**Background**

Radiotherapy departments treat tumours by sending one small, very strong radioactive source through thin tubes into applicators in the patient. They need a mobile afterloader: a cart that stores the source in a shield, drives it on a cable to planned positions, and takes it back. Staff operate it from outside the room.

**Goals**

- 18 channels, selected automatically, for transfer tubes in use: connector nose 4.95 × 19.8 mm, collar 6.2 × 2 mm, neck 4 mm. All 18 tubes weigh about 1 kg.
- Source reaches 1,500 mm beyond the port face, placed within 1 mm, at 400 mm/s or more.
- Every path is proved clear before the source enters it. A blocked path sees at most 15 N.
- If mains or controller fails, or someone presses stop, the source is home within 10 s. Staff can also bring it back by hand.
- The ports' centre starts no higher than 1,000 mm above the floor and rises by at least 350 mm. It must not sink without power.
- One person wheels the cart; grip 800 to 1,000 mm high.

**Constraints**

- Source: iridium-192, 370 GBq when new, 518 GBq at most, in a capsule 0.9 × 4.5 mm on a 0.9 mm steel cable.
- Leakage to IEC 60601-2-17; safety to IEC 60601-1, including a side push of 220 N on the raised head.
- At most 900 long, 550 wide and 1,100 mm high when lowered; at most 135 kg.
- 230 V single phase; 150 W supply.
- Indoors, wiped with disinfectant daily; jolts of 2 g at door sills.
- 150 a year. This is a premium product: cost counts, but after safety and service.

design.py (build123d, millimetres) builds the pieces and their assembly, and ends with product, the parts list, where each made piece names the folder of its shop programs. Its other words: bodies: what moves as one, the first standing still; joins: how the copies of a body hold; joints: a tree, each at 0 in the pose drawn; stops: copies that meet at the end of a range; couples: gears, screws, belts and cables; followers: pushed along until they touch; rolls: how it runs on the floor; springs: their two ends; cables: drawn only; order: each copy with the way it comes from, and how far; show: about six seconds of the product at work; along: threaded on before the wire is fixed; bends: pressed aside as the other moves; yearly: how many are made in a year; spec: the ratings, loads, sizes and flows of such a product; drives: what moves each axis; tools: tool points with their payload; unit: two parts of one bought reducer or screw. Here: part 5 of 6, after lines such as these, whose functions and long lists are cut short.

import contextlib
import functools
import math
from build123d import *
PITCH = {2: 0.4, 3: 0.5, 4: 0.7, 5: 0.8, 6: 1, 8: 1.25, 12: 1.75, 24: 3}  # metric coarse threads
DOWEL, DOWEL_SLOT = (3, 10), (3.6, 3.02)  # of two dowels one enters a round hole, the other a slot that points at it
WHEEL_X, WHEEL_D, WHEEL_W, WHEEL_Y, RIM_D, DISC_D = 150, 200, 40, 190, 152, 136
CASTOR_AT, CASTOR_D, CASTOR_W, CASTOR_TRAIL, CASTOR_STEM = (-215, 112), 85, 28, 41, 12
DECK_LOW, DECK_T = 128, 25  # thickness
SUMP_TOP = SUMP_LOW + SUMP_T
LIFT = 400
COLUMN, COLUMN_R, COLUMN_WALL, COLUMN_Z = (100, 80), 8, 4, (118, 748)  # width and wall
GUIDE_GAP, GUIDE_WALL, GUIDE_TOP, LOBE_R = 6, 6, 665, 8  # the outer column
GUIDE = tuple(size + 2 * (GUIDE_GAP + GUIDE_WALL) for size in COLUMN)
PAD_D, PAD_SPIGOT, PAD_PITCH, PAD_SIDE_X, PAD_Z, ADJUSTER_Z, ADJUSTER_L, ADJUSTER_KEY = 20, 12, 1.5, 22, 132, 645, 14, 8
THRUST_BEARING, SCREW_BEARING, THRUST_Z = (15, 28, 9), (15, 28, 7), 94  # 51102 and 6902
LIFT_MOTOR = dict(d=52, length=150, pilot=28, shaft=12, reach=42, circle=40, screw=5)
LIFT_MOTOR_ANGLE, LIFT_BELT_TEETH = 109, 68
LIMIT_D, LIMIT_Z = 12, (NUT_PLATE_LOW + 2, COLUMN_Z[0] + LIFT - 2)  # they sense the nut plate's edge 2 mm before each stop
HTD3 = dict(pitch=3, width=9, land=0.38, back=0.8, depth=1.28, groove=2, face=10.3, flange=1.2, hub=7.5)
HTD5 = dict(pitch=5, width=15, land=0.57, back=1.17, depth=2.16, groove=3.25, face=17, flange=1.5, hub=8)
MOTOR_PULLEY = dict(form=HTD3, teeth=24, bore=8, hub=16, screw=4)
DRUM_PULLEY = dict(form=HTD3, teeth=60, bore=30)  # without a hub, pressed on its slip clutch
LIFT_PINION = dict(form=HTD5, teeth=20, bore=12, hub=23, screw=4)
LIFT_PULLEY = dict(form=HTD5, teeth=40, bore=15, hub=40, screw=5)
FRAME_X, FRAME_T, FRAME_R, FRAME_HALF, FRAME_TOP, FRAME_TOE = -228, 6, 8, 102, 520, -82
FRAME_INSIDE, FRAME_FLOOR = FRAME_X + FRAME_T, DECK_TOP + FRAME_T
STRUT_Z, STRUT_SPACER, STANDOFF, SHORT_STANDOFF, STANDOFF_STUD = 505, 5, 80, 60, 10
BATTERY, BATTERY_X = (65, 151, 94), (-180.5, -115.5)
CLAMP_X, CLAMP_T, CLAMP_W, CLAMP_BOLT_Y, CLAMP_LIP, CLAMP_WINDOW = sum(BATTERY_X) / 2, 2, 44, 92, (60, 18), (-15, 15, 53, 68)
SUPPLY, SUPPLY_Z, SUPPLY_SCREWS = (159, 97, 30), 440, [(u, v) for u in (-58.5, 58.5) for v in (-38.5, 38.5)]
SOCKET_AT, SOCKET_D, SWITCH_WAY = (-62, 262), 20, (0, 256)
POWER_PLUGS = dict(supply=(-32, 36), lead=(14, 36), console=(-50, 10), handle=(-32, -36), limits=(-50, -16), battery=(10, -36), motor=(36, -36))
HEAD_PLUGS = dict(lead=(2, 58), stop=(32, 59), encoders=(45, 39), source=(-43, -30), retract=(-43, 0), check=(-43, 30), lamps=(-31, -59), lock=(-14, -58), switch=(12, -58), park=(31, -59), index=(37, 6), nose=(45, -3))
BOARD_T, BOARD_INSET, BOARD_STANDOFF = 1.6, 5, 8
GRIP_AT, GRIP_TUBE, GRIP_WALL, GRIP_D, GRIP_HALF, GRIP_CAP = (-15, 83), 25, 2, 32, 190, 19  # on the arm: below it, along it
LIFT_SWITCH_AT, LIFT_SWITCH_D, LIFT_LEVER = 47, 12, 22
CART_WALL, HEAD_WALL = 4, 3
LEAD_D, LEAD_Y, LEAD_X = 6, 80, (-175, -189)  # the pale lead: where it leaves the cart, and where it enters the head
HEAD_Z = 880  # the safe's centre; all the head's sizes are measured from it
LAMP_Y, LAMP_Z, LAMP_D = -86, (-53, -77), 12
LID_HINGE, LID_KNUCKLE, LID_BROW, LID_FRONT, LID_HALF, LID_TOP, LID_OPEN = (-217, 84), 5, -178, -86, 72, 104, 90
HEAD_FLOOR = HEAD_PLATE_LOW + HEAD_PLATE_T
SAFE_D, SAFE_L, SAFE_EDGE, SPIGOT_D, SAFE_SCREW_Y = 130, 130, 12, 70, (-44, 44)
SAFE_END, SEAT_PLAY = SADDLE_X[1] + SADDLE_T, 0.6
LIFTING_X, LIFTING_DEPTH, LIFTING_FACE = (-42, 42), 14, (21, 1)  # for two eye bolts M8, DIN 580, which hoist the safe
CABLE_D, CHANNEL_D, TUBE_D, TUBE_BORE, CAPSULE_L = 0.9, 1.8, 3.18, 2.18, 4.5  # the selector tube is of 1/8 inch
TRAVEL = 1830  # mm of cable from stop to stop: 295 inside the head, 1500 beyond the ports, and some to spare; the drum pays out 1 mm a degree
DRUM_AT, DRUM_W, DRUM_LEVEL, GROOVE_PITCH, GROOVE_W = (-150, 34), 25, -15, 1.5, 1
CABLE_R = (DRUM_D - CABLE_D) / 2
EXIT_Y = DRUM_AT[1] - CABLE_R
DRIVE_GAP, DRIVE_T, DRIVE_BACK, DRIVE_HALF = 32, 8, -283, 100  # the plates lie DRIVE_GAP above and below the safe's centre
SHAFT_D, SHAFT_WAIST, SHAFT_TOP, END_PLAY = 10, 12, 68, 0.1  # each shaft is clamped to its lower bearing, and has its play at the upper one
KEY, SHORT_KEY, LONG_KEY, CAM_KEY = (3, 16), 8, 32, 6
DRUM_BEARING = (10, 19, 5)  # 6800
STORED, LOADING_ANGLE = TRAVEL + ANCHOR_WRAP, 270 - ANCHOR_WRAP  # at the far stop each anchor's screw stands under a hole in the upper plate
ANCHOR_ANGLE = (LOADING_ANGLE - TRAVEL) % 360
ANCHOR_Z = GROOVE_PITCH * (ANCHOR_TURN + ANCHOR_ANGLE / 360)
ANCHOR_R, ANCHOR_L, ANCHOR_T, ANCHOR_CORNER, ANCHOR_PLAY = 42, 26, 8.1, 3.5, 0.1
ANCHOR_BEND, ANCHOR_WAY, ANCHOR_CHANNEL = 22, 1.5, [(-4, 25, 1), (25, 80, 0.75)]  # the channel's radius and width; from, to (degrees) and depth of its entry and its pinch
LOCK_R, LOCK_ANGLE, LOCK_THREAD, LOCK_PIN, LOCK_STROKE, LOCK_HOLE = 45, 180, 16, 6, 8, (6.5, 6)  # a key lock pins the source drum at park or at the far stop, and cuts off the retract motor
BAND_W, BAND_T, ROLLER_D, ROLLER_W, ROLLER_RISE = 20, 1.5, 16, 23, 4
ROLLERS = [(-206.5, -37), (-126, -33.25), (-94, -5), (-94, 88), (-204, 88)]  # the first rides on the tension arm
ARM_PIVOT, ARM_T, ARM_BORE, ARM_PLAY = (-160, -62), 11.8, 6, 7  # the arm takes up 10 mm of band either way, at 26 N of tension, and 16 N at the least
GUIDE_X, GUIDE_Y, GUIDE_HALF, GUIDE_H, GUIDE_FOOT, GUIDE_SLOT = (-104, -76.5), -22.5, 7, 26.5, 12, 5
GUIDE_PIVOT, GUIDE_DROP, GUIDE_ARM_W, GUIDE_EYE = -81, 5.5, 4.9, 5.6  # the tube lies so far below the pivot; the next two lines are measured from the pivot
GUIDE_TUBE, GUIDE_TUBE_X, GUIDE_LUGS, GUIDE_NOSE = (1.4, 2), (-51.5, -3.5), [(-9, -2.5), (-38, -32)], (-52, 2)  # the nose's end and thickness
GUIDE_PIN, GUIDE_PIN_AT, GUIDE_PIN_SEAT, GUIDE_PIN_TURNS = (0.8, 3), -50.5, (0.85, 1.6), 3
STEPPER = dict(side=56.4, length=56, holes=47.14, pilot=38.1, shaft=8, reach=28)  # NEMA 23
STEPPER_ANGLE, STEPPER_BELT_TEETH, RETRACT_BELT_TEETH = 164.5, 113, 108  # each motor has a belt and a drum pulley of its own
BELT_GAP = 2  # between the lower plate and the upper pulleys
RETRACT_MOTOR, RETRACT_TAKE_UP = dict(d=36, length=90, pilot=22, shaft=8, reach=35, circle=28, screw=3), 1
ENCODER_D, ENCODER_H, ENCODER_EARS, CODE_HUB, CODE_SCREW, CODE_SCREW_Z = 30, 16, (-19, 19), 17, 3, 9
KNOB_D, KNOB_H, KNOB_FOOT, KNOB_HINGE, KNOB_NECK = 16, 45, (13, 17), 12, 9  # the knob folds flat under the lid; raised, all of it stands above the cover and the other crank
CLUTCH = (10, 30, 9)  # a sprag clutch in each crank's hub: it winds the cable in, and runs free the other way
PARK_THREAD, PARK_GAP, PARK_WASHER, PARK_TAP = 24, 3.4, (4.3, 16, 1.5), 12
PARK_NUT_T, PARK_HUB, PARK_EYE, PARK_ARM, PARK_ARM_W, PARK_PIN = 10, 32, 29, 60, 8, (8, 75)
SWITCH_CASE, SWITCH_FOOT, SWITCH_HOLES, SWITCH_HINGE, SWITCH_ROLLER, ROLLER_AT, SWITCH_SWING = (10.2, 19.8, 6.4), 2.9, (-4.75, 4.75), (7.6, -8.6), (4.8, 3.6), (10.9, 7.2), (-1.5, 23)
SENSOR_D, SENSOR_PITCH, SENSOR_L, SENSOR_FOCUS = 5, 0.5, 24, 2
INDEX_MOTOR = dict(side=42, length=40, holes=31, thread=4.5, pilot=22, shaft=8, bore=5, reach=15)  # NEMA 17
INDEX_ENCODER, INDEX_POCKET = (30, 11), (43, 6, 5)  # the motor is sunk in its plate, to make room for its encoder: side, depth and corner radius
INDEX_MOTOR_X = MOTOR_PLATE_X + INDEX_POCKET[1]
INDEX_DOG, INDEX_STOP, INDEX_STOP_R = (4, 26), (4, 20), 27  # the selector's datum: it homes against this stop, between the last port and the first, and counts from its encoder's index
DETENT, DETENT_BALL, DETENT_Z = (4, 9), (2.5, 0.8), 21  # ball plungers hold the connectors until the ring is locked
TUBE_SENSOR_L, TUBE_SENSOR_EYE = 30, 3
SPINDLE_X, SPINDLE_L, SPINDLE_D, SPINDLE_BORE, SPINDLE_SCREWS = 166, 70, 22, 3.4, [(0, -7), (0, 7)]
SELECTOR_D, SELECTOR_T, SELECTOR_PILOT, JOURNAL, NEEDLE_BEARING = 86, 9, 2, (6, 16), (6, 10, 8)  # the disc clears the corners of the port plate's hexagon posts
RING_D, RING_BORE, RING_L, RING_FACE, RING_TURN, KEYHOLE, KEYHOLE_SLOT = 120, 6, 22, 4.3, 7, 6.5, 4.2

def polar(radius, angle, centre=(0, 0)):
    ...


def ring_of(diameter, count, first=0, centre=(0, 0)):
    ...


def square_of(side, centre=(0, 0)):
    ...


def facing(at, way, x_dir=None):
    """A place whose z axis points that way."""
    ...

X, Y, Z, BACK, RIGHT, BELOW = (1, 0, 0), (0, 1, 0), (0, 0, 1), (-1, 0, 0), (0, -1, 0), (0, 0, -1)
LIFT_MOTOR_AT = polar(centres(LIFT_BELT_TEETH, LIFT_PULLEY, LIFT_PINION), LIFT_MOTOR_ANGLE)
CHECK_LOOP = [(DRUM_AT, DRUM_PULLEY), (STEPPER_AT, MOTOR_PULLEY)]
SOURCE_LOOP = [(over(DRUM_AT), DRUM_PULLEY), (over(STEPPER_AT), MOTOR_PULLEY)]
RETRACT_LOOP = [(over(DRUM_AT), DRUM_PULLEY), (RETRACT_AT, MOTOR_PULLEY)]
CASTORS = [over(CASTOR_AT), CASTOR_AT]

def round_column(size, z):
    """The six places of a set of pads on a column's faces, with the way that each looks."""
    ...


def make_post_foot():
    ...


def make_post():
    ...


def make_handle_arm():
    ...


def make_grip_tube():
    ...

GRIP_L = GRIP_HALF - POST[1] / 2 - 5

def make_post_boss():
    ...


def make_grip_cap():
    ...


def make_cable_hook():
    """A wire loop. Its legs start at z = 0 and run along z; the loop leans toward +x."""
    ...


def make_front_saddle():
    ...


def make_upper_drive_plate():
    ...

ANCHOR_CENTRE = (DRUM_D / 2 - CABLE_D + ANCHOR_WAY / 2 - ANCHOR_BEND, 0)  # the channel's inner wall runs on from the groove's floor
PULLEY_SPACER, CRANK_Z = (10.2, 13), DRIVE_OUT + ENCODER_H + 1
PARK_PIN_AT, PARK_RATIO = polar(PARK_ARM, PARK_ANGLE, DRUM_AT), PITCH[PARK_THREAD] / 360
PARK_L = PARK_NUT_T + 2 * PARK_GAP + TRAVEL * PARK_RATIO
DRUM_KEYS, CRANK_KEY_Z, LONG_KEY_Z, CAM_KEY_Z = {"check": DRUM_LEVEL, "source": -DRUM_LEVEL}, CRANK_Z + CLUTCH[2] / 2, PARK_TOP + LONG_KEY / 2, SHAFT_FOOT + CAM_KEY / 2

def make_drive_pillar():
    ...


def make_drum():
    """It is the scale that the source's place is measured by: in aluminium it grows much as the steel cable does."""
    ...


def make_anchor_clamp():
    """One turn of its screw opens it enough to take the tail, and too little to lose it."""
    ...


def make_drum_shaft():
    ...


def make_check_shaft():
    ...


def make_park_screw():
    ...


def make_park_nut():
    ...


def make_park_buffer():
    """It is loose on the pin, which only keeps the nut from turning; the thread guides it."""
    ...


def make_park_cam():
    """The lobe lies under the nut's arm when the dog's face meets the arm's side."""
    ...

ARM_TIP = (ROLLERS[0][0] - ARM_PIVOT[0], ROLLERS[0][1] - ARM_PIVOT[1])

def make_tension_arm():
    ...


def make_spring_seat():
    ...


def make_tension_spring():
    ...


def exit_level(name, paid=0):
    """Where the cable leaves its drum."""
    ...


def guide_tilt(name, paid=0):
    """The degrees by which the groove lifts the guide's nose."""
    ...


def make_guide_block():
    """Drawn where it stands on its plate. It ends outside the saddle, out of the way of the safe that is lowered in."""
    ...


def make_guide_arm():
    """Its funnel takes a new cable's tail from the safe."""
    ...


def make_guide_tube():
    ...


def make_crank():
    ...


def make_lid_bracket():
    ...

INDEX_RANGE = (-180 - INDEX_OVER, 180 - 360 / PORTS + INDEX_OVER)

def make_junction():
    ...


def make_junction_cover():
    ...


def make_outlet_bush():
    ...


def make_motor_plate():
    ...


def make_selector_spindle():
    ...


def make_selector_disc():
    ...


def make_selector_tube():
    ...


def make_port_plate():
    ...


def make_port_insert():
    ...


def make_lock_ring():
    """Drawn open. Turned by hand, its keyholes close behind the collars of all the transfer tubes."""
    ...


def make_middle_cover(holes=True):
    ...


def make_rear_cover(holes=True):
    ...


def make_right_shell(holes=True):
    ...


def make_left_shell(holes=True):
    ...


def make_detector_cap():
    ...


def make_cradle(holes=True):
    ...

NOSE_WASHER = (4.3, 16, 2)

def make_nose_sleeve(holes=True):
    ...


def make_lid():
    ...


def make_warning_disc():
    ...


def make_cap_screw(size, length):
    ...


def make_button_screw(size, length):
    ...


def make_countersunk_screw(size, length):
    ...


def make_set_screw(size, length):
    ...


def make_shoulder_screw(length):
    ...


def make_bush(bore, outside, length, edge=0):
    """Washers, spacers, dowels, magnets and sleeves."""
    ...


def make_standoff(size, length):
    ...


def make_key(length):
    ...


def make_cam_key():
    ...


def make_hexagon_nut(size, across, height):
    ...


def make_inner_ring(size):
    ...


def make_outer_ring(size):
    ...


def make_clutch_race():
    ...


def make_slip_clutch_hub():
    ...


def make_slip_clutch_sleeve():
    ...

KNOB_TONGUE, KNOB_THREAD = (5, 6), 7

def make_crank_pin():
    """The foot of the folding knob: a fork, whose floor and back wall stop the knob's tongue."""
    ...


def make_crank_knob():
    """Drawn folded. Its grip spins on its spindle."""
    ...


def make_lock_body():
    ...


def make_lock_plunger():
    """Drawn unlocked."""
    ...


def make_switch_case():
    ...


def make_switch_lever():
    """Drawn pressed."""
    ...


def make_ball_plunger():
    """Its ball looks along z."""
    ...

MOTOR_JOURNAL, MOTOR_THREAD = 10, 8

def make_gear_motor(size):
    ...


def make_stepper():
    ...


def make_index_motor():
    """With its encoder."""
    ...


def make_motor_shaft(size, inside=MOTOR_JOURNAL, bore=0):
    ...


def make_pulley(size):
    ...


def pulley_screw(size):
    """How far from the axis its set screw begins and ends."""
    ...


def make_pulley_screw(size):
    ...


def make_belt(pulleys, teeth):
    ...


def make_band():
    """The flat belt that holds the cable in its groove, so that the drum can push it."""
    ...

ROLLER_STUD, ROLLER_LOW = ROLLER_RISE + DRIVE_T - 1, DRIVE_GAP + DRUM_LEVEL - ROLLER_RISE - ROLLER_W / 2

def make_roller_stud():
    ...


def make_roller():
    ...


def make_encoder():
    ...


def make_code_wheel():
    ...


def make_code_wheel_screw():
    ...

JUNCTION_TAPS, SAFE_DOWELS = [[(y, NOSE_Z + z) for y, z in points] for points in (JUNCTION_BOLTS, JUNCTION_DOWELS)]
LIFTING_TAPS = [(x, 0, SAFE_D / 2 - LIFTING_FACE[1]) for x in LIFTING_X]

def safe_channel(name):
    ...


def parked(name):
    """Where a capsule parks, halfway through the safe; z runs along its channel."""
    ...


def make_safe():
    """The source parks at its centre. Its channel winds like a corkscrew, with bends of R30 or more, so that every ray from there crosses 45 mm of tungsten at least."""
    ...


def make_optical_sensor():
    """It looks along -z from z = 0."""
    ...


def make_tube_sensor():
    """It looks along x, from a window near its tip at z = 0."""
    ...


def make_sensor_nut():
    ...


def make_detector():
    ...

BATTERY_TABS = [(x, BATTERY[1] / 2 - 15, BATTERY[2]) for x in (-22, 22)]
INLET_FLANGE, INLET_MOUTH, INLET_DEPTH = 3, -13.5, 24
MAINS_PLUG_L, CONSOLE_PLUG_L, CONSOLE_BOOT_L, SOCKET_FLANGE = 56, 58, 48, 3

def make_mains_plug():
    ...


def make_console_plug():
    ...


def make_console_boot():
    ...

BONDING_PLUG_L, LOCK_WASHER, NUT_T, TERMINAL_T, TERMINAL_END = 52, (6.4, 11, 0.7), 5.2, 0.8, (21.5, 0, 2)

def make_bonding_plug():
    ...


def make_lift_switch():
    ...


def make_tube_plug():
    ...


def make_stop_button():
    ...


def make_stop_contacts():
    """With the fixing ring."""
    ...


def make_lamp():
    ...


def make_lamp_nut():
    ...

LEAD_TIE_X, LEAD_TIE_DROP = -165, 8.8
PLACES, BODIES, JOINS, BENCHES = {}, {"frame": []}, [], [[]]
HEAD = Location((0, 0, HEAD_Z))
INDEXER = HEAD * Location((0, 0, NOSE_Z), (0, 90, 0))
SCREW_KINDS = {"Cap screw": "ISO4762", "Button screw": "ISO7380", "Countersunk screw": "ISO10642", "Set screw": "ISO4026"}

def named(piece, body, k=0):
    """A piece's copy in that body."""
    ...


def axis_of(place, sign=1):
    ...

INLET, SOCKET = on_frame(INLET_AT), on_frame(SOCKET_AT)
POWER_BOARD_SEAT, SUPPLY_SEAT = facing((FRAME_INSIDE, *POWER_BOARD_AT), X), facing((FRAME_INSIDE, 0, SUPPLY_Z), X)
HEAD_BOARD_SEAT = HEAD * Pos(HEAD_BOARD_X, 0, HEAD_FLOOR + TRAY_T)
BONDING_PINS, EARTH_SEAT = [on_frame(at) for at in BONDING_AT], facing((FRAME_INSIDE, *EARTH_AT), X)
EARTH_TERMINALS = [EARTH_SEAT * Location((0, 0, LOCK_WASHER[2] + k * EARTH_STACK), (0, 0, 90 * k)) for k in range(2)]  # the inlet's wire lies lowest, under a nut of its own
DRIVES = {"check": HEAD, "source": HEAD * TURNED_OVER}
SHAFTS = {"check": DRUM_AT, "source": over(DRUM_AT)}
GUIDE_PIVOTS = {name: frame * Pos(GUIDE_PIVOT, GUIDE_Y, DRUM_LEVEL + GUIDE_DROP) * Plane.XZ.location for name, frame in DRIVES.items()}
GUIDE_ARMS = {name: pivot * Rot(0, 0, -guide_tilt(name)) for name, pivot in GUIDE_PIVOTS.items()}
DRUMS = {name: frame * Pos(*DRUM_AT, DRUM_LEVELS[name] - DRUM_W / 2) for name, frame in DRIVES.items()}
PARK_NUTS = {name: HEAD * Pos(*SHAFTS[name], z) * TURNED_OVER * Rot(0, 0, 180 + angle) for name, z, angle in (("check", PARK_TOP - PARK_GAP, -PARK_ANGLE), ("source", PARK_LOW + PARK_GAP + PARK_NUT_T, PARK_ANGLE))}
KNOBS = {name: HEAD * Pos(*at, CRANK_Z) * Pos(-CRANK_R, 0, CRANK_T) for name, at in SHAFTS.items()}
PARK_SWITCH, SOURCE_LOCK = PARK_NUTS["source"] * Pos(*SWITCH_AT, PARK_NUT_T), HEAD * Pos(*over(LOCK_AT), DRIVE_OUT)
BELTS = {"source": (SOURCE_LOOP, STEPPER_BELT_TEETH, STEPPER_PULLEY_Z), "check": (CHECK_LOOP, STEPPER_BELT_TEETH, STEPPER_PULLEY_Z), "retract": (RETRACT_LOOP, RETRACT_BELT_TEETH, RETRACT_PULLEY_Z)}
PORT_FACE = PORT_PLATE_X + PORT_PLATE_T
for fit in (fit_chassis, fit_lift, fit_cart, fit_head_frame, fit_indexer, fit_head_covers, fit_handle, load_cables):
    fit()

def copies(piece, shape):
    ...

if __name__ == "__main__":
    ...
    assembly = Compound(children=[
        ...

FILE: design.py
        *copies("Bearing 6800 inner ring", make_inner_ring(DRUM_BEARING)),  # Bearing 6800 inner ring
        *copies("Tension arm", make_tension_arm()),  # Tension arm
        *copies("Arm pivot", make_shoulder_screw(12)),  # Arm pivot
        *copies("Tension spring", make_tension_spring()),  # Tension spring
        *copies("Spring seat", make_spring_seat()),  # Spring seat
        *copies("Roller spacer", make_bush(5.3, 10, ROLLER_RISE)),  # Roller spacer
        *copies("Roller stud", make_roller_stud()),  # Roller stud
        *copies("Roller", make_roller()),  # Roller
        *copies("Dowel", make_bush(0, *DOWEL, 0.3)),  # Dowel
        *copies("Guide block", make_guide_block()),  # Guide block
        *copies("Guide arm", make_guide_arm()),  # Guide arm
        *copies("Guide pin", make_bush(0, *GUIDE_PIN, 0.08)),  # Guide pin
        *copies("Guide pivot", make_bush(0, DOWEL[0], 2 * GUIDE_HALF, 0.3)),  # Guide pivot
        *copies("Guide tube", make_guide_tube()),  # Guide tube
        *copies("Optical sensor", make_optical_sensor()),  # Optical sensor
        *copies("Beam emitter", make_optical_sensor()),  # Beam emitter
        *copies("Beam receiver", make_optical_sensor()),  # Beam receiver
        *copies("Sensor nut", make_sensor_nut()),  # Sensor nut
        *copies("Stepper", make_stepper()),  # Stepper
        *copies("Stepper shaft", make_motor_shaft(STEPPER)),  # Stepper shaft
        *copies("Retract motor", make_gear_motor(RETRACT_MOTOR)),  # Retract motor
        *copies("Retract motor shaft", make_motor_shaft(RETRACT_MOTOR)),  # Retract motor shaft
        *copies("Motor washer", make_bush(3.2, 7, 0.5)),  # Motor washer
        *copies("Drive pillar", make_drive_pillar()),  # Drive pillar
        *copies("Drum shaft", make_drum_shaft()),  # Drum shaft
        *copies("Check shaft", make_check_shaft()),  # Check shaft
        *copies("Key", make_key(KEY[1])),  # Key
        *copies("Short key", make_key(SHORT_KEY)),  # Short key
        *copies("Long key", make_key(LONG_KEY)),  # Long key
        *copies("Cam key", make_cam_key()),  # Cam key
        *copies("Drum", make_drum()),  # Drum
        *copies("Anchor clamp", make_anchor_clamp()),  # Anchor clamp
        *copies("Anchor nut", make_hexagon_nut(4, 7, 3.2)),  # Anchor nut
        *copies("Upper drive plate", make_upper_drive_plate()),  # Upper drive plate
        *copies("Band", make_band()),  # Band
        *copies("Drum pulley", make_pulley(DRUM_PULLEY)),  # Drum pulley
        *copies("Pulley spacer", make_bush(*PULLEY_SPACER, BELT_GAP + DRIVE_T - DRUM_BEARING[2])),  # Pulley spacer
        *copies("Slip clutch hub", make_slip_clutch_hub()),  # Slip clutch hub
        *copies("Slip clutch sleeve", make_slip_clutch_sleeve()),  # Slip clutch sleeve
        *copies("Encoder", make_encoder()),  # Encoder
        *copies("Code wheel", make_code_wheel()),  # Code wheel
        *copies("Code wheel screw", make_code_wheel_screw()),  # Code wheel screw
        *copies("Source crank", make_crank()),  # Source crank
        *copies("Clutch outer ring", make_outer_ring(CLUTCH)),  # Clutch outer ring
        *copies("Clutch race", make_clutch_race()),  # Clutch race
        *copies("Crank knob", make_crank_knob()),  # Crank knob
        *copies("Crank pin", make_crank_pin()),  # Crank pin
        *copies("Check crank", make_crank()),  # Check crank
        *copies("Motor pulley", make_pulley(MOTOR_PULLEY)),  # Motor pulley
        *copies("Motor pulley screw", make_pulley_screw(MOTOR_PULLEY)),  # Motor pulley screw
        *copies("Source belt", make_belt(SOURCE_LOOP, STEPPER_BELT_TEETH)),  # Source belt
        *copies("Check belt", make_belt(CHECK_LOOP, STEPPER_BELT_TEETH)),  # Check belt
        *copies("Retract belt", make_belt(RETRACT_LOOP, RETRACT_BELT_TEETH)),  # Retract belt
        *copies("Park pin", make_bush(0, *PARK_PIN, 0.8)),  # Park pin
        *copies("Park screw", make_park_screw()),  # Park screw
        *copies("Park nut", make_park_nut()),  # Park nut
        *copies("Park buffer", make_park_buffer()),  # Park buffer
        *copies("Park washer", make_bush(*PARK_WASHER)),  # Park washer
        *copies("Park cam", make_park_cam()),  # Park cam
        *copies("Park switch", make_switch_case()),  # Park switch
        *copies("Park switch lever", make_switch_lever()),  # Park switch lever
        *copies("Lock body", make_lock_body()),  # Lock body
        *copies("Lock plunger", make_lock_plunger()),  # Lock plunger
        *copies("Lid bracket", make_lid_bracket()),  # Lid bracket
        *copies("Front saddle", make_front_saddle()),  # Front saddle
        *copies("Radiation detector", make_detector()),  # Radiation detector
        *copies("Cradle", make_cradle()),  # Cradle
        *copies("Detector cap", make_detector_cap()),  # Detector cap
        *copies("Safe", make_safe()),  # Safe
        *copies("Source capsule", make_bush(0, CABLE_D, CAPSULE_L, 0.2)),  # Source capsule
        *copies("Dummy capsule", make_bush(0, CABLE_D, CAPSULE_L, 0.2)),  # Dummy capsule
        *copies("Junction", make_junction()),  # Junction
        *copies("Outlet bush", make_outlet_bush()),  # Outlet bush
        *copies("Junction cover", make_junction_cover()),  # Junction cover
        *copies("Motor plate", make_motor_plate()),  # Motor plate
        *copies("Index stop pin", make_bush(0, *INDEX_STOP, 0.4)),  # Index stop pin
        *copies("Index motor", make_index_motor()),  # Index motor
        *copies("Index motor shaft", make_motor_shaft(INDEX_MOTOR, INDEX_MOTOR["length"] + INDEX_ENCODER[1], INDEX_MOTOR["bore"])),  # Index motor shaft
        *copies("Selector spindle", make_selector_spindle()),  # Selector spindle
        *copies("Index dog", make_bush(0, *INDEX_DOG, 0.4)),  # Index dog
        *copies("Selector tube", make_selector_tube()),  # Selector tube
        *copies("Selector disc", make_selector_disc()),  # Selector disc
        *copies("Tube sensor", make_tube_sensor()),  # Tube sensor
        *copies("Journal pin", make_bush(0, *JOURNAL, 0.5)),  # Journal pin
        *copies("Port plate", make_port_plate()),  # Port plate
        *copies("Port insert", make_port_insert()),  # Port insert
        *copies("Ball plunger", make_ball_plunger()),  # Ball plunger
        *copies("Needle bearing", make_bush(NEEDLE_BEARING[0] + 0.03, *NEEDLE_BEARING[1:], 0.3)),  # Needle bearing
        *copies("Ring stop pin", make_bush(0, 4, 12, 0.4)),  # Ring stop pin
        *copies("Lock ring", make_lock_ring()),  # Lock ring
        *copies("Wave washer", make_bush(6.4, 12, 0.5)),  # Wave washer
        *copies("Ring pivot", make_shoulder_screw(5)),  # Ring pivot
        *copies("Lid", make_lid()),  # Lid
        *copies("Lid magnet", make_bush(0, 10, 2, 0.2)),  # Lid magnet
        *copies("Hinge pin", make_bush(0, 3, 16, 0.3)),  # Hinge pin
        *copies("Middle cover", make_middle_cover()),  # Middle cover
        *copies("Stop button", make_stop_button()),  # Stop button
        *copies("Stop contacts", make_stop_contacts()),  # Stop contacts
        *copies("Rear cover", make_rear_cover()),  # Rear cover
        *copies("Lamp", make_lamp()),  # Lamp
        *copies("Lamp nut", make_lamp_nut()),  # Lamp nut
        *copies("Nose sleeve", make_nose_sleeve()),  # Nose sleeve
        *copies("Nose washer", make_bush(*NOSE_WASHER)),  # Nose washer
        *copies("Right shell", make_right_shell()),  # Right shell
        *copies("Warning disc", make_warning_disc()),  # Warning disc
        *copies("Left shell", make_left_shell()),  # Left shell
        *copies("Post foot", make_post_foot()),  # Post foot
        *copies("Post boss", make_post_boss()),  # Post boss
        *copies("Post", make_post()),  # Post
        *copies("Handle arm", make_handle_arm()),  # Handle arm
        *copies("Grip tube", make_grip_tube()),  # Grip tube
        *copies("Cable hook", make_cable_hook()),  # Cable hook
        *copies("Grip", make_bush(GRIP_TUBE - 0.8, GRIP_D, GRIP_L, 1)),  # Grip
        *copies("Grip cap", make_grip_cap()),  # Grip cap
        *copies("Lift switch", make_lift_switch()),  # Lift switch
        *copies("Tube plug", make_tube_plug()),  # Tube plug
        *copies("Mains plug", make_mains_plug()),  # Mains plug
        *copies("Console plug", make_console_plug()),  # Console plug
        *copies("Console plug boot", make_console_boot()),  # Console plug boot
        *copies("Bonding plug", make_bonding_plug()),  # Bonding plug
        *copies("Button screw M4x10", make_button_screw(4, 10)),  # Button screw M4x10
        *copies("Button screw M4x12", make_button_screw(4, 12)),  # Button screw M4x12
        *copies("Button screw M4x20", make_button_screw(4, 20)),  # Button screw M4x20
        *copies("Button screw M4x40", make_button_screw(4, 40)),  # Button screw M4x40
        *copies("Button screw M6x12", make_button_screw(6, 12)),  # Button screw M6x12
        *copies("Button screw M6x16", make_button_screw(6, 16)),  # Button screw M6x16
        *copies("Button screw M6x20", make_button_screw(6, 20)),  # Button screw M6x20
        *copies("Button screw M8x16", make_button_screw(8, 16)),  # Button screw M8x16
        *copies("Cap screw M2x12", make_cap_screw(2, 12)),  # Cap screw M2x12
        *copies("Cap screw M3x6", make_cap_screw(3, 6)),  # Cap screw M3x6
        *copies("Cap screw M3x8", make_cap_screw(3, 8)),  # Cap screw M3x8
        *copies("Cap screw M3x10", make_cap_screw(3, 10)),  # Cap screw M3x10
        *copies("Cap screw M3x12", make_cap_screw(3, 12)),  # Cap screw M3x12
        *copies("Cap screw M3x14", make_cap_screw(3, 14)),  # Cap screw M3x14
        *copies("Cap screw M4x10", make_cap_screw(4, 10)),  # Cap screw M4x10
        *copies("Cap screw M4x12", make_cap_screw(4, 12)),  # Cap screw M4x12
        *copies("Cap screw M4x16", make_cap_screw(4, 16)),  # Cap screw M4x16
        *copies("Cap screw M4x18", make_cap_screw(4, 18)),  # Cap screw M4x18
        *copies("Cap screw M4x20", make_cap_screw(4, 20)),  # Cap screw M4x20
        *copies("Cap screw M5x16", make_cap_screw(5, 16)),  # Cap screw M5x16
        *copies("Cap screw M5x20", make_cap_screw(5, 20)),  # Cap screw M5x20
        *copies("Cap screw M5x25", make_cap_screw(5, 25)),  # Cap screw M5x25
        *copies("Cap screw M6x10", make_cap_screw(6, 10)),  # Cap screw M6x10
        *copies("Cap screw M6x16", make_cap_screw(6, 16)),  # Cap screw M6x16
        *copies("Cap screw M6x20", make_cap_screw(6, 20)),  # Cap screw M6x20
        *copies("Cap screw M6x25", make_cap_screw(6, 25)),  # Cap screw M6x25
        *copies("Cap screw M6x35", make_cap_screw(6, 35)),  # Cap screw M6x35
        *copies("Cap screw M6x40", make_cap_screw(6, 40)),  # Cap screw M6x40
        *copies("Cap screw M6x45", make_cap_screw(6, 45)),  # Cap screw M6x45
        *copies("Cap screw M8x20", make_cap_screw(8, 20)),  # Cap screw M8x20
        *copies("Cap screw M8x30", make_cap_screw(8, 30)),  # Cap screw M8x30
        *copies("Countersunk screw M3x8", make_countersunk_screw(3, 8)),  # Countersunk screw M3x8
        *copies("Countersunk screw M6x16", make_countersunk_screw(6, 16)),  # Countersunk screw M6x16
        *copies("Set screw M3x8", make_set_screw(3, 8)),  # Set screw M3x8
        *copies("Set screw M4x6", make_set_screw(4, 6)),  # Set screw M4x6
        *copies("Standoff M3x8", make_standoff(3, 8)),  # Standoff M3x8
        *copies("Standoff M6x60", make_standoff(6, 60)),  # Standoff M6x60
        *copies("Standoff M6x75", make_standoff(6, 75)),  # Standoff M6x75
        *copies("Standoff M6x80", make_standoff(6, 80)),  # Standoff M6x80
    ])


# ---------------------------------------------------------------- the product

PALE, GREY, LILAC, CREAM, BLACK = "#d6d4da paint", "#b4b2ba paint", "#a49ca8 paint", "#ece4cc paint", "#1c1c1e paint"
STEEL, ALLOY, STAINLESS, ACETAL = "mild steel S235", "aluminium 6061-T6", "stainless steel 303", "acetal (POM)"


def made(material, finish, *names, **more):
    return {name: {"folder": name.lower().replace(" ", "_"), "material": material, "finish": finish, **more} for name in names}


def bought(text, material, finish, grams, **more):
    return {"bought": text, "material": material, "finish": finish, "grams": grams, **more}


def thread(male, d, start, end, pitch=None):
    point = lambda p: list(p) if isinstance(p, tuple) else [0, 0, p]
    return {"male": male, "d": d, "pitch": pitch or PITCH[d], "from": point(start), "to": point(end)}


def tapped_face(points, size, z=0, depth=MOTOR_THREAD):
    return [thread(False, size, (x, y, z), (x, y, z - depth)) for x, y in points]


def standoff(size, length, grams):
    stud = STANDOFF_STUD if size == 6 else 6
    return bought(f"male-female hexagon standoff M{size} x {length} + {stud}, steel", "zinc steel", "zinc steel", grams, threads=[thread(True, size, 0, -stud), thread(False, size, length, length - 2 * size)])


def shoulder_screw(length):
    return bought(f"shoulder screw 6 x {length}, M5, 12.9", "alloy steel 12.9", "bright steel", 6, threads=[thread(True, 5, -2.4, -9.5)])


def pulley_pieces(name, size, grams):
    text = f"toothed belt pulley {size['form']['pitch']}M-{size['form']['width']}, {size['teeth']} teeth, bore {size['bore']}, with one set screw"
    at = lambda x: (x, 0, size["form"]["hub"] / 2)
    return {name: bought(text, "aluminium 6061", "aluminium", grams, threads=[thread(False, size["screw"], at(size["bore"] / 2), at(size["hub"] / 2))]),
            f"{name} screw": bought(text, "steel 45H", "black steel", 0.5, threads=[thread(True, size["screw"], *map(at, pulley_screw(size)))])}


def belt(form, teeth, grams):
    return bought(f"timing belt round-tooth {form['pitch']} mm, {form['width']} wide, endless, {form['pitch'] * teeth} long, {teeth} teeth", "rubber", "black rubber", grams, flexible=True)


def motor(name, text, grams, shaft_grams, threads=()):
    return {name: bought(text, "steel", "black paint", grams, threads=list(threads)), f"{name} shaft": bought(text, "steel", "ground steel", shaft_grams)}


CASTOR = "swivel castor 85 x 28, stem M12 x 25, brake, 80 kg"
WHEEL = "wheel 200 x 40, grey rubber tyre, seats for two 6004 bearings, 100 kg"
LEAD_SCREW = "trapezoidal lead screw Tr20 x 4, ends machined, hexagon socket 8, with bronze flange nut and safety nut, self-locking"
THRUST = "axial ball bearing 15 x 28 x 9, size 51102"
ROLLER = "stud-type ball-bearing idler 16 x 23, flanged, M5"
ENCODER = "optical kit encoder 5 V, 1000 lines, hub with set screw for a 10 mm shaft"
CONSOLE_PLUG = "circular cable plug, 12 poles, M18 x 1 coupling ring, with boot"
STOP = "mushroom emergency stop switch 16 mm, latching, 2 NC, 24 V 3 A"
LAMP = "panel indicator lamp 12 mm, LED, 24 V DC"
SPRAG = "sprag clutch with ball bearing CSK10P, 10 x 30 x 9, keyed bore, 7 N m"
SLIP = "one-way wrap-spring slip clutch 30 x 26, keyed bore 10, slips at 0.6 N m one way, holds 5 N m the other"
KNOB = "fold-away revolving handle 16 x 45, spring detent in both positions, tapped M4"
KEY_LOCK = "push-in key lock M16 x 1, bolt 6, stroke 8, latching at both ends, with a break contact 30 V DC 3 A"
SWITCH = "subminiature snap-action switch with roller lever, changeover, 30 V DC 4 A"
SENSOR_THREAD = [thread(True, SENSOR_D, 0, SENSOR_L - 4, SENSOR_PITCH)]

PIECES = {
    **made(STEEL, BLACK, "Deck", "Leg", "Web", "Sump plate", "Post foot", "Post", "Handle arm", "Grip tube", "Post boss"),
    **made("structural steel S355", BLACK, "Cable hook"),
    **made(STEEL, "zinc steel", "Head plate", "Rear saddle", "Front saddle", "Rear frame", "Nut plate", "Bearing cartridge", "Axle spacer", "Gland plate"),
    **made("steel DC01", "zinc steel", "Battery clamp", "Lid bracket"),
    **made("steel DC01", "#9a9aa0 paint", "Pan"),
    **made("steel C45", "blackened steel", "Stub axle"),
    **made("aluminium 6063-T6", "black anodised", "Inner column"),
    **made("aluminium 6063-T6", "aluminium", "Outer column", threads=[thread(False, PAD_D, (x, y, z - SUMP_TOP), (x - u * GUIDE_WALL, y - v * GUIDE_WALL, z - SUMP_TOP), PAD_PITCH) for (x, y, z), (u, v, _) in round_column(GUIDE, ADJUSTER_Z)]),
    **made(ACETAL, "white plastic", "Slide pad", "Wheel disc"),
    **made(ACETAL, "white plastic", "Adjusting pad", threads=[thread(True, PAD_D, 0, ADJUSTER_L, PAD_PITCH)]),
    **made("ABS", "#e0b848 plastic", "Grip cap"),
    **made("ABS", "black plastic", "Detector cap"),
    **made("rubber NBR", "black rubber", "Park buffer"),
    **made("felt", "dark grey", "Wiper"),
    **made("foam", "dark grey", "Battery pad"),
    **made("PET", "#e2a81e plastic", "Warning disc"),
    **made("ABS", LILAC, "Base cover", "Rear housing", "Collar"),
    **made("ABS", CREAM, "Front cover"),
    **made("ABS", BLACK, "Skirt"),
    **made("ABS", "#55525a plastic", "Top pad"),
    **made("ABS", PALE, "Middle cover", "Right shell", "Left shell", "Nose sleeve"),
    **made("ABS", GREY, "Rear cover", "Cradle"),
    **made("PA12", GREY, "Lid"),
    **made(ALLOY, "aluminium", "Tie bar", "Lower drive plate", "Upper drive plate", "Drive pillar", "Tension arm", "Spring seat", "Board tray"),
    **made(ALLOY, "black anodised", "Guide block", "Guide arm"),
    **made(ALLOY, "aluminium", "Motor plate", "Selector spindle", "Selector disc"),
    **made(ALLOY, "grey anodised", "Drum", "Port plate"),
    **made(ALLOY, "chrome", "Lock ring"),
    **made(ALLOY, "gold", "Source crank", folder="crank"),
    **made(ALLOY, "black anodised", "Check crank", folder="crank"),
    **made(STAINLESS, "stainless steel", "Drum shaft", "Check shaft", "Anchor clamp", "Port insert", "Junction", "Junction cover"),
    **made("free-cutting steel 11SMnPb30", "zinc steel", "Park cam"),
    **made("brass C360", "brass", "Outlet bush"),
    **made(STAINLESS, "stainless steel", "Park screw", threads=[thread(True, PARK_THREAD, 0, PARK_L)]),
    **made("brass C360", "brass", "Park nut", threads=[thread(False, PARK_THREAD, 0, PARK_NUT_T)]),
    **made("stainless steel 304", "stainless steel", "Guide tube", "Selector tube"),
    **made("spring steel", "spring steel", "Tension spring"),
    **made("FR4", "green", "Power board", "Head board"),
    **{name: {"bought": f"{SCREW_KINDS[name.rsplit(' ', 1)[0]]} {name.split()[-1]}"} for name in PLACES if name.rsplit(" ", 1)[0] in SCREW_KINDS},
    **{f"Bearing {number} {ring} ring": {"bought": f"BEARING {number}"} for number in (6004, 6800, 6902) for ring in ("inner", "outer")},
    "Thrust bearing race": bought(THRUST, "bearing steel 100Cr6", "ground steel", 15),
    "Thrust bearing washer": bought(THRUST, "bearing steel 100Cr6", "ground steel", 9),
    "Needle bearing": bought("drawn cup needle bearing HK0608, 6 x 10 x 8", "bearing steel 100Cr6", "bright steel", 2.1),
    "Journal pin": bought("hardened dowel pin ISO8734 6 x 16", "bearing steel 100Cr6", "ground steel", 3.5),
    "Ring stop pin": {"bought": "ISO2338 4x12"},
    "Hinge pin": {"bought": "ISO2338 3x16"},
    "Front washer": {"bought": "NYLON M6"},
    "Park pin": {"bought": "ISO2338 8x75"},
    "Guide pin": {"bought": "ISO2338 0.8x3"},
    "Guide pivot": {"bought": "ISO2338 3x14"},
    "Anchor nut": {"bought": "ISO4032 M4"},
    "Dowel": {"bought": "ISO2338 3x10"},
    "Index dog": {"bought": "ISO2338 4x26"},
    "Index stop pin": {"bought": "ISO2338 4x20"},
    "Motor washer": {"bought": "ISO7089 M3"},
    "Earth nut": {"bought": "ISO4032 M6"},
    "Buffer": {"bought": "FOOT 20x10"},
    "Wave washer": {"bought": "DIN137 M6"},
    "Lid magnet": {"bought": "MAGNET 10x2"},
    "Gland": {"bought": "GLAND M12"},
    "Key": bought("parallel key DIN6885 A 3 x 3 x 16", "steel C45", "bright steel", 1),
    "Short key": bought("parallel key DIN6885 A 3 x 3 x 8", "steel C45", "bright steel", 0.5),
    "Long key": bought("parallel key DIN6885 A 3 x 3 x 32", "steel C45", "bright steel", 2.2),
    "Cam key": bought("parallel key DIN6885 B 3 x 3 x 6", "steel C45", "bright steel", 0.4),
    "Park washer": bought("large washer 4.3 x 16 x 1.5", "zinc steel", "zinc steel", 2.2),
    "Lock washer": bought("serrated lock washer DIN6798 A 6.4", "spring steel", "zinc steel", 0.3),
    "Ring terminal": bought("insulated ring terminal M6, 1.5 mm2", "copper", "tin", 1),
    "Nose washer": bought("large nylon washer 4.3 x 16 x 2", "PA6", "black plastic", 0.4),
    "Nut spacer": bought("spacer sleeve 6.4 x 10 x 25", "zinc steel", "zinc steel", 9),
    "Pulley spacer": bought("spacer sleeve 10.2 x 13 x 5", "zinc steel", "zinc steel", 2),
    "Slip clutch hub": bought(SLIP, "steel", "bright steel", 55),
    "Slip clutch sleeve": bought(SLIP, "steel", "bright steel", 60),
    "Ball plunger": bought("spring ball plunger M4 x 9 with thread lock patch, ball 2.5, stroke 0.8, 8 to 14 N", "stainless steel", "stainless steel", 0.6, threads=[thread(True, DETENT[0], 0, -DETENT[1])]),
    "Clutch outer ring": bought(SPRAG, "bearing steel 100Cr6", "ground steel", 28),
    "Clutch race": bought(SPRAG, "bearing steel 100Cr6", "ground steel", 9),
    "Lock body": bought(KEY_LOCK, "brass", "chrome", 38, threads=[thread(True, LOCK_THREAD, 0, -DRIVE_T, 1)]),
    "Lock plunger": bought(KEY_LOCK, "brass", "chrome", 17),
    "Park switch": bought(SWITCH, "PBT-GF30", "black plastic", 1.7),
    "Park switch lever": bought(SWITCH, "stainless steel", "stainless steel", 0.3),
    "Axle washer": bought("large washer ISO7093 M8, 24 x 2", "zinc steel", "zinc steel", 6),
    "Roller spacer": bought("spacer sleeve 5.3 x 10 x 4", "zinc steel", "zinc steel", 1.8),
    "Cover washer": bought("large washer ISO7093 M6, 18 x 1.6", "zinc steel", "zinc steel", 2.8),
    "Cable bush": bought("slotted snap bush for a 10 mm hole in 6 mm plate", "PA6", "black plastic", 0.4, flexible=True),
    "Cable tie": bought("cable tie 3.6 x 100", "PA6", "black plastic", 0.4, flexible=True),
    "Strut spacer": bought("spacer sleeve 6.4 x 12 x 5", "zinc steel", "zinc steel", 3),
    "Source capsule": bought("sealed iridium-192 source, 370 GBq, capsule 0.9 x 4.5, welded to its cable, which has a dark park mark", "stainless steel", "stainless steel", 0.02),
    "Dummy capsule": bought("inactive capsule 0.9 x 4.5, welded to the check cable, which has a dark park mark", "stainless steel", "stainless steel", 0.02),
    "Standoff M3x8": standoff(3, BOARD_STANDOFF, 1.7),
    "Standoff M6x60": standoff(6, SHORT_STANDOFF, 40),
    "Standoff M6x75": standoff(6, STANDOFF - STRUT_SPACER, 50),
    "Standoff M6x80": standoff(6, STANDOFF, 54),
    "Arm pivot": shoulder_screw(12),
    "Ring pivot": shoulder_screw(5),
    "Crank pin": bought(KNOB, "steel", "black steel", 12, threads=[thread(False, 4, 0, KNOB_THREAD)]),
    "Crank knob": bought(KNOB, "PA6", "black plastic", 18),
    "Wheel centre": bought(WHEEL, "PA6", "#dcdad2 plastic", 300),
    "Tyre": bought(WHEEL, "rubber", "#77756a rubber", 600),
    "Castor head": bought(CASTOR, "zinc steel", "zinc steel", 130, threads=[thread(True, CASTOR_STEM, 0, DECK_T)]),
    "Castor fork": bought(CASTOR, "zinc steel", "zinc steel", 300),
    "Castor wheel": bought(CASTOR, "rubber", "#8a887e rubber", 150),
    "Lead screw": bought(LEAD_SCREW, "steel C45", "bright steel", 1100),
    "Lead nut": bought(LEAD_SCREW, "phosphor bronze", "bronze", 310),
    "Safety nut": bought(LEAD_SCREW, "phosphor bronze", "bronze", 90),
    **motor("Lift motor", "planetary gear motor 52 mm, 24 V, 450 rpm, 1.6 N m, 4.5 A", 1350, 45, tapped_face(ring_of(LIFT_MOTOR["circle"], 4, 45), 5)),
    **motor("Retract motor", "planetary gear motor 36 mm, 24 V, 300 rpm, 0.6 N m, 1.2 A", 380, 15, tapped_face(ring_of(RETRACT_MOTOR["circle"], 4, 45), 3)),
    **motor("Stepper", "NEMA stepper motor 23, 56 x 56, D shaft 8, 1.2 N m, 2 A", 690, 15),
    **motor("Index motor", "NEMA stepper motor 17, hollow shaft 8 x 5, 0.4 N m, 1.2 A, with encoder and index pulse", 320, 20, tapped_face(square_of(INDEX_MOTOR["holes"]), 3, depth=INDEX_MOTOR["thread"])),
    **pulley_pieces("Lift pulley", LIFT_PULLEY, 175), **pulley_pieces("Lift pinion", LIFT_PINION, 38),
    **pulley_pieces("Motor pulley", MOTOR_PULLEY, 14),
    "Drum pulley": bought("toothed belt pulley 3M-9, 60 teeth, without hub, bore 30 H7", "aluminium 6061", "aluminium", 62),
    "Lift belt": belt(HTD5, LIFT_BELT_TEETH, 19), **{f"{name.title()} belt": belt(HTD3, teeth, 7) for name, (_, teeth, _) in BELTS.items()},
    "Band": bought("thermoplastic flat belt 20 x 1.5, finger-spliced in place, 841 long inside", "rubber", "#2c6a48 rubber", 30, flexible=True),
    "Roller stud": bought(ROLLER, "steel", "bright steel", 13, threads=[thread(True, 5, 0, -ROLLER_STUD)]),
    "Roller": bought(ROLLER, "steel", "bright steel", 22),
    "Encoder": bought(ENCODER, "PC", "black plastic", 12),
    "Code wheel": bought(ENCODER, "aluminium 6061", "aluminium", 4, threads=[thread(False, CODE_SCREW, (-SHAFT_D / 2, 0, CODE_SCREW_Z), (-CODE_HUB / 2, 0, CODE_SCREW_Z))]),
    "Code wheel screw": bought(ENCODER, "steel 45H", "black steel", 0.1, threads=[thread(True, CODE_SCREW, (-SHAFT_D / 2, 0, CODE_SCREW_Z), (-SHAFT_D / 2 - CODE_SCREW, 0, CODE_SCREW_Z))]),
    "Safe": bought("tungsten alloy source container for 14 Ci of iridium-192, sintered by its supplier", "tungsten alloy", "#6e7074 steel", 29000,
                   threads=[*[thread(False, 8, (SAFE_L / 2, y, 0), (SAFE_L / 2 - 14, y, 0)) for y in SAFE_SCREW_Y], *[thread(False, 4, (SAFE_END, *at), (SAFE_END - 12, *at)) for at in JUNCTION_TAPS],
                            *[thread(False, 8, (x, y, z), (x, y, z - LIFTING_DEPTH)) for x, y, z in LIFTING_TAPS]]),
    "Optical sensor": bought("optical reflex sensor M5 x 0.5, 5 V, focused at 2 mm, with amplifier and switching output", "stainless steel", "stainless steel", 3, threads=SENSOR_THREAD),
    "Beam emitter": bought("emitter of a through-beam optical sensor M5 x 0.5, 5 V", "stainless steel", "stainless steel", 3, threads=SENSOR_THREAD),
    "Beam receiver": bought("receiver of a through-beam optical sensor M5 x 0.5, 5 V, with amplifier and switching output", "stainless steel", "stainless steel", 3, threads=SENSOR_THREAD),
    "Tube sensor": bought("side-view optical reflex sensor M5 x 0.5, 5 V", "stainless steel", "stainless steel", 4, threads=[thread(True, SENSOR_D, 2 * TUBE_SENSOR_EYE, TUBE_SENSOR_L - 4, SENSOR_PITCH)]),
    "Limit switch": bought("inductive limit switch M12 x 1, 24 V, two-wire, NC, 2 mm range, with lock nut", "brass", "nickel", 25, threads=[thread(True, LIMIT_D, 0, GUIDE_WALL, 1)]),
    "Radiation detector": bought("gamma radiation detector 5 V, pulse output, hollow M6 stud", "aluminium", "aluminium", 45, threads=[thread(True, 6, 0, -8)]),
    "Battery": bought("sealed lead-acid battery 12 V 7 Ah", "ABS", "dark grey plastic", 2300),
    "Power supply": bought("enclosed medical power supply 24 V 150 W, output adjustable by 15 %, 159 x 97 x 30", "aluminium", "aluminium", 480, threads=tapped_face(SUPPLY_SCREWS, 3, 5, 5)),
    "Mains inlet": bought("IEC appliance inlet with two-pole switch and two fuses T2A, C14, 10 A, screwed", "PA6", "black plastic", 30),
    "Mains plug": bought("IEC C13 connector of the mains cord, 10 A", "PVC", "black plastic", 35),
    "Console socket": bought("circular panel socket, 12 poles, M20 x 1.5", "brass", "nickel", 35, threads=[thread(True, SOCKET_D, 0, -10, 1.5), thread(True, 18, SOCKET_FLANGE, SOCKET_FLANGE + 10, 1)]),
    "Console plug": bought(CONSOLE_PLUG, "brass", "nickel", 70, threads=[thread(False, 18, 0, 10, 1)]),
    "Console plug boot": bought(CONSOLE_PLUG, "TPE", "black rubber", 6),
    "Earth stud": bought("earthing stud M6, DIN 42801", "brass", "nickel", 12, threads=[thread(True, 6, 0, -FRAME_T)]),
    "Bonding plug": bought("spring socket of the equipotential lead, DIN 42801", "brass", "nickel", 18),
    "Lift switch": bought("toggle switch 12 mm, up-off-down, momentary, 24 V", "PA6", "black plastic", 6, threads=[thread(True, LIFT_SWITCH_D, 0, -8, 0.75)]),
    "Stop button": bought(STOP, "PA6", "red plastic", 11, threads=[thread(True, 16, -0.5, -9.5, 1)]),
    "Stop contacts": bought(STOP, "PA6", "grey plastic", 7, threads=[thread(False, 16, -HEAD_WALL, -10.5, 1)]),
    "Lamp": bought(LAMP, "brass", "#3a3a3e plastic", 8, threads=[thread(True, LAMP_D, 0, -12, 0.75)]),
    "Sensor nut": bought("thin nut M5 x 0.5", "stainless steel", "stainless steel", 0.4, threads=[thread(False, SENSOR_D, 0, 2.5, SENSOR_PITCH)]),
    "Lamp nut": bought(LAMP, "brass", "nickel", 1, threads=[thread(False, LAMP_D, -HEAD_WALL, -HEAD_WALL - 2.5, 0.75)]),
    "Tube plug": bought("tube plug 70 x 25", "LDPE", "black plastic", 8),
    "Grip": bought("foam grip sleeve 25 x 32 x 150", "foam", "black rubber", 12),
}


def point(place, at=(0, 0, 0)):
    return [round(v, 2) for v in (place * Pos(*at)).position]


def hinge(name, on, moves, at, axis=Z, **more):
    return {"name": name, "type": "hinge", "on": on, "moves": moves, "at": list(at), "axis": list(axis), **more}


ARM_RANGE = math.degrees(ARM_PLAY / math.hypot(*ARM_TIP))  # the roller's stud in its hole in the plate
GUIDE_RANGE = {name: guide_tilt(name) - guide_tilt(name, TRAVEL) for name in DRIVES}

JOINTS = [
    {"name": "lift", "type": "slide", "on": "frame", "moves": "head", "at": [0, 0, COLUMN_Z[0]], "axis": Z, "range": [0, LIFT]},
    hinge("lift screw", "frame", "lift screw", (0, 0, THRUST_Z)),
    hinge("lift rotor", "frame", "lift rotor", (*LIFT_MOTOR_AT, SUMP_TOP)),
    # A degree of a drum is 1 mm of its cable. The capsules and cables run out through the ports, but stay drawn as parked
    *[joint for name, frame in DRIVES.items() for joint in (
        hinge(name, "head", f"{name} drum", (*SHAFTS[name], HEAD_Z), axis_of(frame), range=[0, TRAVEL]),
        hinge(f"{name} crank", f"{name} drum", f"{name} crank", (*SHAFTS[name], HEAD_Z + CRANK_KEY_Z), axis_of(frame)),  # its clutch grips when it winds the cable in, and slips the other way
        hinge(f"{name} knob", f"{name} crank", f"{name} knob", point(KNOBS[name], (0, 0, KNOB_HINGE)), RIGHT, range=[0, 90], after={"lid": LID_OPEN}, holds_by=[named("Crank knob", f"{name} knob"), named("Crank pin", f"{name} crank")]),
        hinge(f"{name} slip", f"{name} drum", f"{name} pulleys", (*SHAFTS[name], HEAD_Z + LONG_KEY_Z), axis_of(frame), holds_by=[named("Slip clutch sleeve", f"{name} pulleys"), named("Slip clutch hub", f"{name} drum")]),
        hinge(f"{name} guide", "head", f"{name} guide", point(GUIDE_PIVOTS[name]), axis_of(GUIDE_PIVOTS[name]), range=[0, GUIDE_RANGE[name]]),
        {"name": f"{name} park nut", "type": "slide", "on": "head", "moves": f"{name} park nut", "at": point(PARK_NUTS[name]), "axis": axis_of(frame, -1), "range": [0, TRAVEL * PARK_RATIO]})],
    hinge("switch lever", "source park nut", "switch lever", point(PARK_SWITCH, (*SWITCH_HINGE, SWITCH_CASE[2] / 2)), range=list(SWITCH_SWING)),
    {"name": "source lock", "type": "slide", "on": "head", "moves": "lock plunger", "at": point(SOURCE_LOCK), "axis": BELOW, "range": [0, LOCK_STROKE], "holds_by": ["Lock plunger-1", "Lock body-1"]},
    *[hinge(f"{name} rotor", "head", f"{name} rotor", (*loop[1][0], HEAD_Z - DRIVE_GAP)) for name, (loop, _, _) in BELTS.items()],
    hinge("indexer", "head", "selector", point(INDEXER, (0, 0, INDEX_MOTOR_X)), X, range=list(INDEX_RANGE)),
    hinge("lock", "head", "lock ring", point(INDEXER, (0, 0, PORT_FACE)), X, range=[0, RING_TURN], holds_by=["Wave washer-1", "Lock ring-1"]),
    hinge("lid", "head", "lid", point(HEAD, (LID_HINGE[0], 0, LID_HINGE[1])), RIGHT, range=[0, LID_OPEN], holds_by="hand"),  # its magnet holds it shut; open, it leans past centre
    *[hinge(f"{name} arm", "head", f"{name} arm", point(frame, (*ARM_PIVOT, -DRIVE_GAP)), axis_of(frame), range=[-ARM_RANGE, ARM_RANGE]) for name, frame in DRIVES.items()],
    *[hinge(f"{name} roller {k}", "head" if k > 1 else f"{name} arm", f"{name} roller {k}", point(frame, (*at, DRUM_LEVEL))) for name, frame in DRIVES.items() for k, at in enumerate(ROLLERS, 1)],
    *[joint for side, name, (x, y) in ((-1, "right", CASTORS[0]), (1, "left", CASTORS[1])) for joint in (
        hinge(f"{name} wheel", "frame", f"{name} wheel", (WHEEL_X, side * (WHEEL_Y + WHEEL_W / 2), WHEEL_D / 2), Y),
        hinge(f"{name} swivel", "frame", f"{name} fork", (x, y, DECK_LOW)),
        hinge(f"{name} castor", f"{name} fork", f"{name} castor", (x - CASTOR_TRAIL, y, CASTOR_D / 2), Y))],
]


def cable(d, finish, *stations):
    """stations: points of the cart, or (body, point); a third entry is the cable's direction there."""
    stations = [s if isinstance(s[0], str) else ("frame", s) for s in stations]
    at = [Vector(s[1]) for s in stations]
    ways = [Vector(s[2]) if len(s) > 2 else (at[min(k + 1, len(at) - 1)] - at[k]).normalized() + (at[k] - at[max(k - 1, 0)]).normalized() if 0 < k < len(at) - 1 else at[max(k, 1)] - at[max(k, 1) - 1]
            for k, s in enumerate(stations)]
    return {"d": d, "finish": finish, "through": [[s[0], [round(v, 2) for v in p], [round(v, 3) for v in way.normalized()]] for s, p, way in zip(stations, at, ways)]}


def in_head(*points):
    return [("head", point(HEAD, p)) for p in points]


def end(place, z=0, body="frame", sign=1, at=(0, 0)):
    """Where a cable leaves a part along that part's axis, or (sign -1) arrives."""
    return (body, point(place, (*at, z)), axis_of(place, sign))


def power_plug(name, sign=1, shift=0):
    return end(POWER_BOARD_SEAT, BOARD_STANDOFF + BOARD_T, "frame", sign, (POWER_PLUGS[name][0] + shift, POWER_PLUGS[name][1]))


def head_plug(name, shift=(0, 0), sign=1):
    return end(HEAD_BOARD_SEAT * Pos(*shift), BOARD_STANDOFF + BOARD_T, "head", sign, HEAD_PLUGS[name])


def supply_terminal(k, sign=-1):
    return end(SUPPLY_SEAT, 17, "frame", sign, (8 - SUPPLY[0] / 2, 9.5 * (k - 3)))


def inlet_tab(x):
    return end(INLET, -INLET_DEPTH - 8, "frame", -1, (x, 0))


def battery_tab(battery, tab, sign=1):
    return end(Pos(BATTERY_X[battery], 0, FRAME_FLOOR) * Pos(*BATTERY_TABS[tab]), 6, "frame", sign)


def drive_cables(name):
    """The tail in its anchor, the turns that lie in the drum's groove, and the end that runs from there through the guide into the safe."""
    drum, anchor, arm, steps = DRUMS[name], DRUMS[name] * Rot(0, 0, ANCHOR_ANGLE), GUIDE_ARMS[name], STORED // 30
    on_drum = lambda place, at, way: (f"{name} drum", point(place, at), point(Rot(*place.orientation), way))
    turns = [on_drum(anchor, (*polar(ANCHOR_BEND, angle, ANCHOR_CENTRE), ANCHOR_T - CABLE_D / 2), (*polar(ANCHOR_BEND, angle + 90), 0)) for angle in (-70, -45, -20)]
    turns += [on_drum(drum, (*polar(CABLE_R, ANCHOR_ANGLE + turn), ANCHOR_Z + GROOVE_PITCH * turn / 360), (*polar(math.tau * CABLE_R, ANCHOR_ANGLE + turn + 90), GROOVE_PITCH)) for turn in (STORED * k / steps for k in range(steps + 1))]
    guide = [(f"{name} guide", point(DRIVES[name], (DRUM_AT[0], EXIT_Y, exit_level(name))), X), *[(f"{name} guide", point(arm, (x, -GUIDE_DROP, 0)), tuple(Plane(arm).x_dir)) for x in GUIDE_TUBE_X]]
    channel = safe_channel(name)
    tail = channel.param_at_point(parked(name).position) - CAPSULE_L / 2 / channel.length
    inside = [("head", point(HEAD, tuple(channel @ (tail * k / 8))), tuple(channel % (tail * k / 8))) for k in range(9)]
    return [cable(CABLE_D, "bright steel", *turns), cable(CABLE_D, "bright steel", *guide, *inside)]


def earth_terminal(k, sign=1):
    return end(EARTH_TERMINALS[k] * facing(TERMINAL_END, X), sign=sign)


def to_nose(plug, shift, y, d=2.5):
    """From a plug over the board's front edge, and along the head plate between the drums' stops."""
    start, bend, floor = head_plug(plug, (0, shift)), 3 * d, HEAD_FLOOR + d / 2
    x, top = start[1][0], start[1][2] - HEAD_Z + 8
    way = [((x, start[1][1], top), Z), ((x + bend, (start[1][1] + y) / 2, top + bend), X), ((x + 2 * bend, y, top), BELOW), ((x + 2 * bend, y, floor + bend), BELOW), ((x + 3 * bend, y, floor), X), ((-125, y, floor), X)]
    return [start, *[("head", point(HEAD, at), heading) for at, heading in way]]


def under_safe(y, z=0):
    """The harness's way on through both saddles."""
    return in_head((-98, y, z - 104), (-71, y, z - 88), (0, y, z - 80), (52, y, z - 70), (68, y, z - 59), (86, y, z - 48))


BLACK_LEAD, GREY_LEAD, EARTH = "black rubber", "#8c8c88 rubber", "#8fb03c rubber"
LEAD_TIED = STRUT_Z - LEAD_TIE_DROP
# From its tie on the strut the head's lead hangs in a loop, which holds the slack for the whole lift
LEAD_LOOP = [("frame", (LEAD_TIE_X - 20, 2, LEAD_TIED - 20), Z), ("frame", (LEAD_TIE_X, 0, LEAD_TIED), X), ("frame", (LEAD_TIE_X + 6, 0, LEAD_TIED), X), ("frame", (-135, 0, LEAD_TIED - 24), BELOW),
             ("frame", (-135, 0, 310), BELOW), (-151, LEAD_Y / 2, 271), ("frame", (-167, LEAD_Y, 310), Z), ("frame", (-169, LEAD_Y, 505), Z)]
# The tube sensor's cable lies in two loose turns round the spindle, which take up the indexer's turning
SENSOR_COIL = [("head" if k < 8 else "selector", point(INDEXER, (*polar(21, -50 * (k + 1)), SPINDLE_X + 13 + k))) for k in range(17)]

# Electrics
# 230 V, 1 A: cord, inlet with two-pole switch and two fuses, supply. Earth goes first to its own bolt on the rear frame. Head and handle carry only low voltage.
# Bus, 5.4 A: the 24 V supply, trimmed to 27.6 V, through diodes. Two 12 V 7 Ah batteries float on it through a resistor, at 0.6 A at most.
# If the mains fails or is switched off, they feed the bus through a fuse, a relay and diodes for a minute or two, to log the dose; then the relay drops and parts them from it.
# Rescue rail, 1 A: straight from the batteries, through a fuse and two cores of its own. The controller measures it under a test load before each treatment.
# 5 V, 1 A: converter on the head board, for the controller, the line driver, the encoders, the optical sensors and the detector.
# Lift motor, 2 A, 4.5 A at most: two 10 A relays on the power board, worked by the handle's switch through the two limit switches. The screw locks itself.
# Source and check steppers, 2 A, and index stepper, 1.2 A: a chopper module each on the head board, sold with its heat sink, each fed through a relay of its own.
# Retract motor, 1.3 A at most: fed from the bus or the rescue rail through a 15 V converter, the back contacts of the run relay and of a time-out relay, 6.8 ohms and the key lock's contact. It needs no controller and no 5 V.
# It winds in at 430 mm/s and stalls at its rated torque, 26 N on the cable; the time-out drops it after 20 to 40 s. Near home the park switch opens its return and shorts it through a diode, which stops it before the dog.
# Stop button: one contact, in series with the console's door and stop loop, feeds the head's relay coils; opened, it cuts the steppers and starts the retract motor.
# That loop is fed from the mains supply alone, so a mains failure does the same at once. The button's other contact feeds the handle's switch, so it cuts the lift too.
# Encoders, index pulse, park switch, park, home, tube and ring sensors, detector and lamps: the controller's pins. The console talks to it over RS-422, through the pale lead of ten cores.
# The mains cord and the console's cable run on to the wall and the console; they end here under the cart
CABLES = [
    cable(8, BLACK_LEAD, end(INLET, MAINS_PLUG_L, at=(0, INLET_MOUTH)), ("frame", (-311, -56, 346), Z), (-310, -50, 400), (-312, -48, 520), (-326, -48, 620), (-350, -36, 683), (-364, 0, 708), (-372, 34, 681),
          (-376, 42, 620), (-370, 38, 451), (-359, 26, 343), (-348, 16, 246), (-332, 12, 180), (-294, 10, 127), (-262, 10, 112)),
    cable(4, BLACK_LEAD, end(BONDING_PINS[0], BONDING_PLUG_L), (-320, 66, 315), (-381, 50, 308), (-404, 0, 302), (-369, -35, 294), end(BONDING_PINS[1], BONDING_PLUG_L, sign=-1)),
    cable(7, GREY_LEAD, end(SOCKET, SOCKET_FLANGE + CONSOLE_PLUG_L + CONSOLE_BOOT_L), (-380, -62, 243), (-397, -58, 189), (-368, -45, 122), (-303, -25, 93), (-240, -10, 104)),
    cable(2.5, "#7a4a2a rubber", inlet_tab(7), (-180, -66, 345), (-178, -70, 395), supply_terminal(0)),
    cable(2.5, "#2a4a9a rubber", inlet_tab(-7), (-172, -53, 348), (-172, -66, 402), supply_terminal(1)),
    cable(2.5, EARTH, inlet_tab(0), (-184, -52, 324), (-188, -38, 304), (-208, -38, 292), earth_terminal(0, -1)),
    cable(2.5, EARTH, earth_terminal(1), (-212, -78, 335), (-196, -86, 365), (-176, -88, 400), supply_terminal(2)),
    cable(5, BLACK_LEAD, supply_terminal(5, 1), (-172, -58, 450), (-168, -15, 390), power_plug("supply", -1)),
    cable(3, "#b02020 rubber", battery_tab(0, 1), ("frame", (CLAMP_X, BATTERY_TABS[0][1], 269), X), battery_tab(1, 0, -1)),
    cable(3, BLACK_LEAD, battery_tab(0, 0), (-197, 67, 272), ("frame", (-182, 75, 278), X), ("frame", (-170, 63, 280), RIGHT), ("frame", (-182, 51, 282), BACK), power_plug("battery", -1, 3)),
    cable(3, "#b02020 rubber", battery_tab(1, 1), (-102, 66, 274), (-125, 70, 278), (-160, 52, 280), (-188, 45, 282), power_plug("battery", -1, -3)),
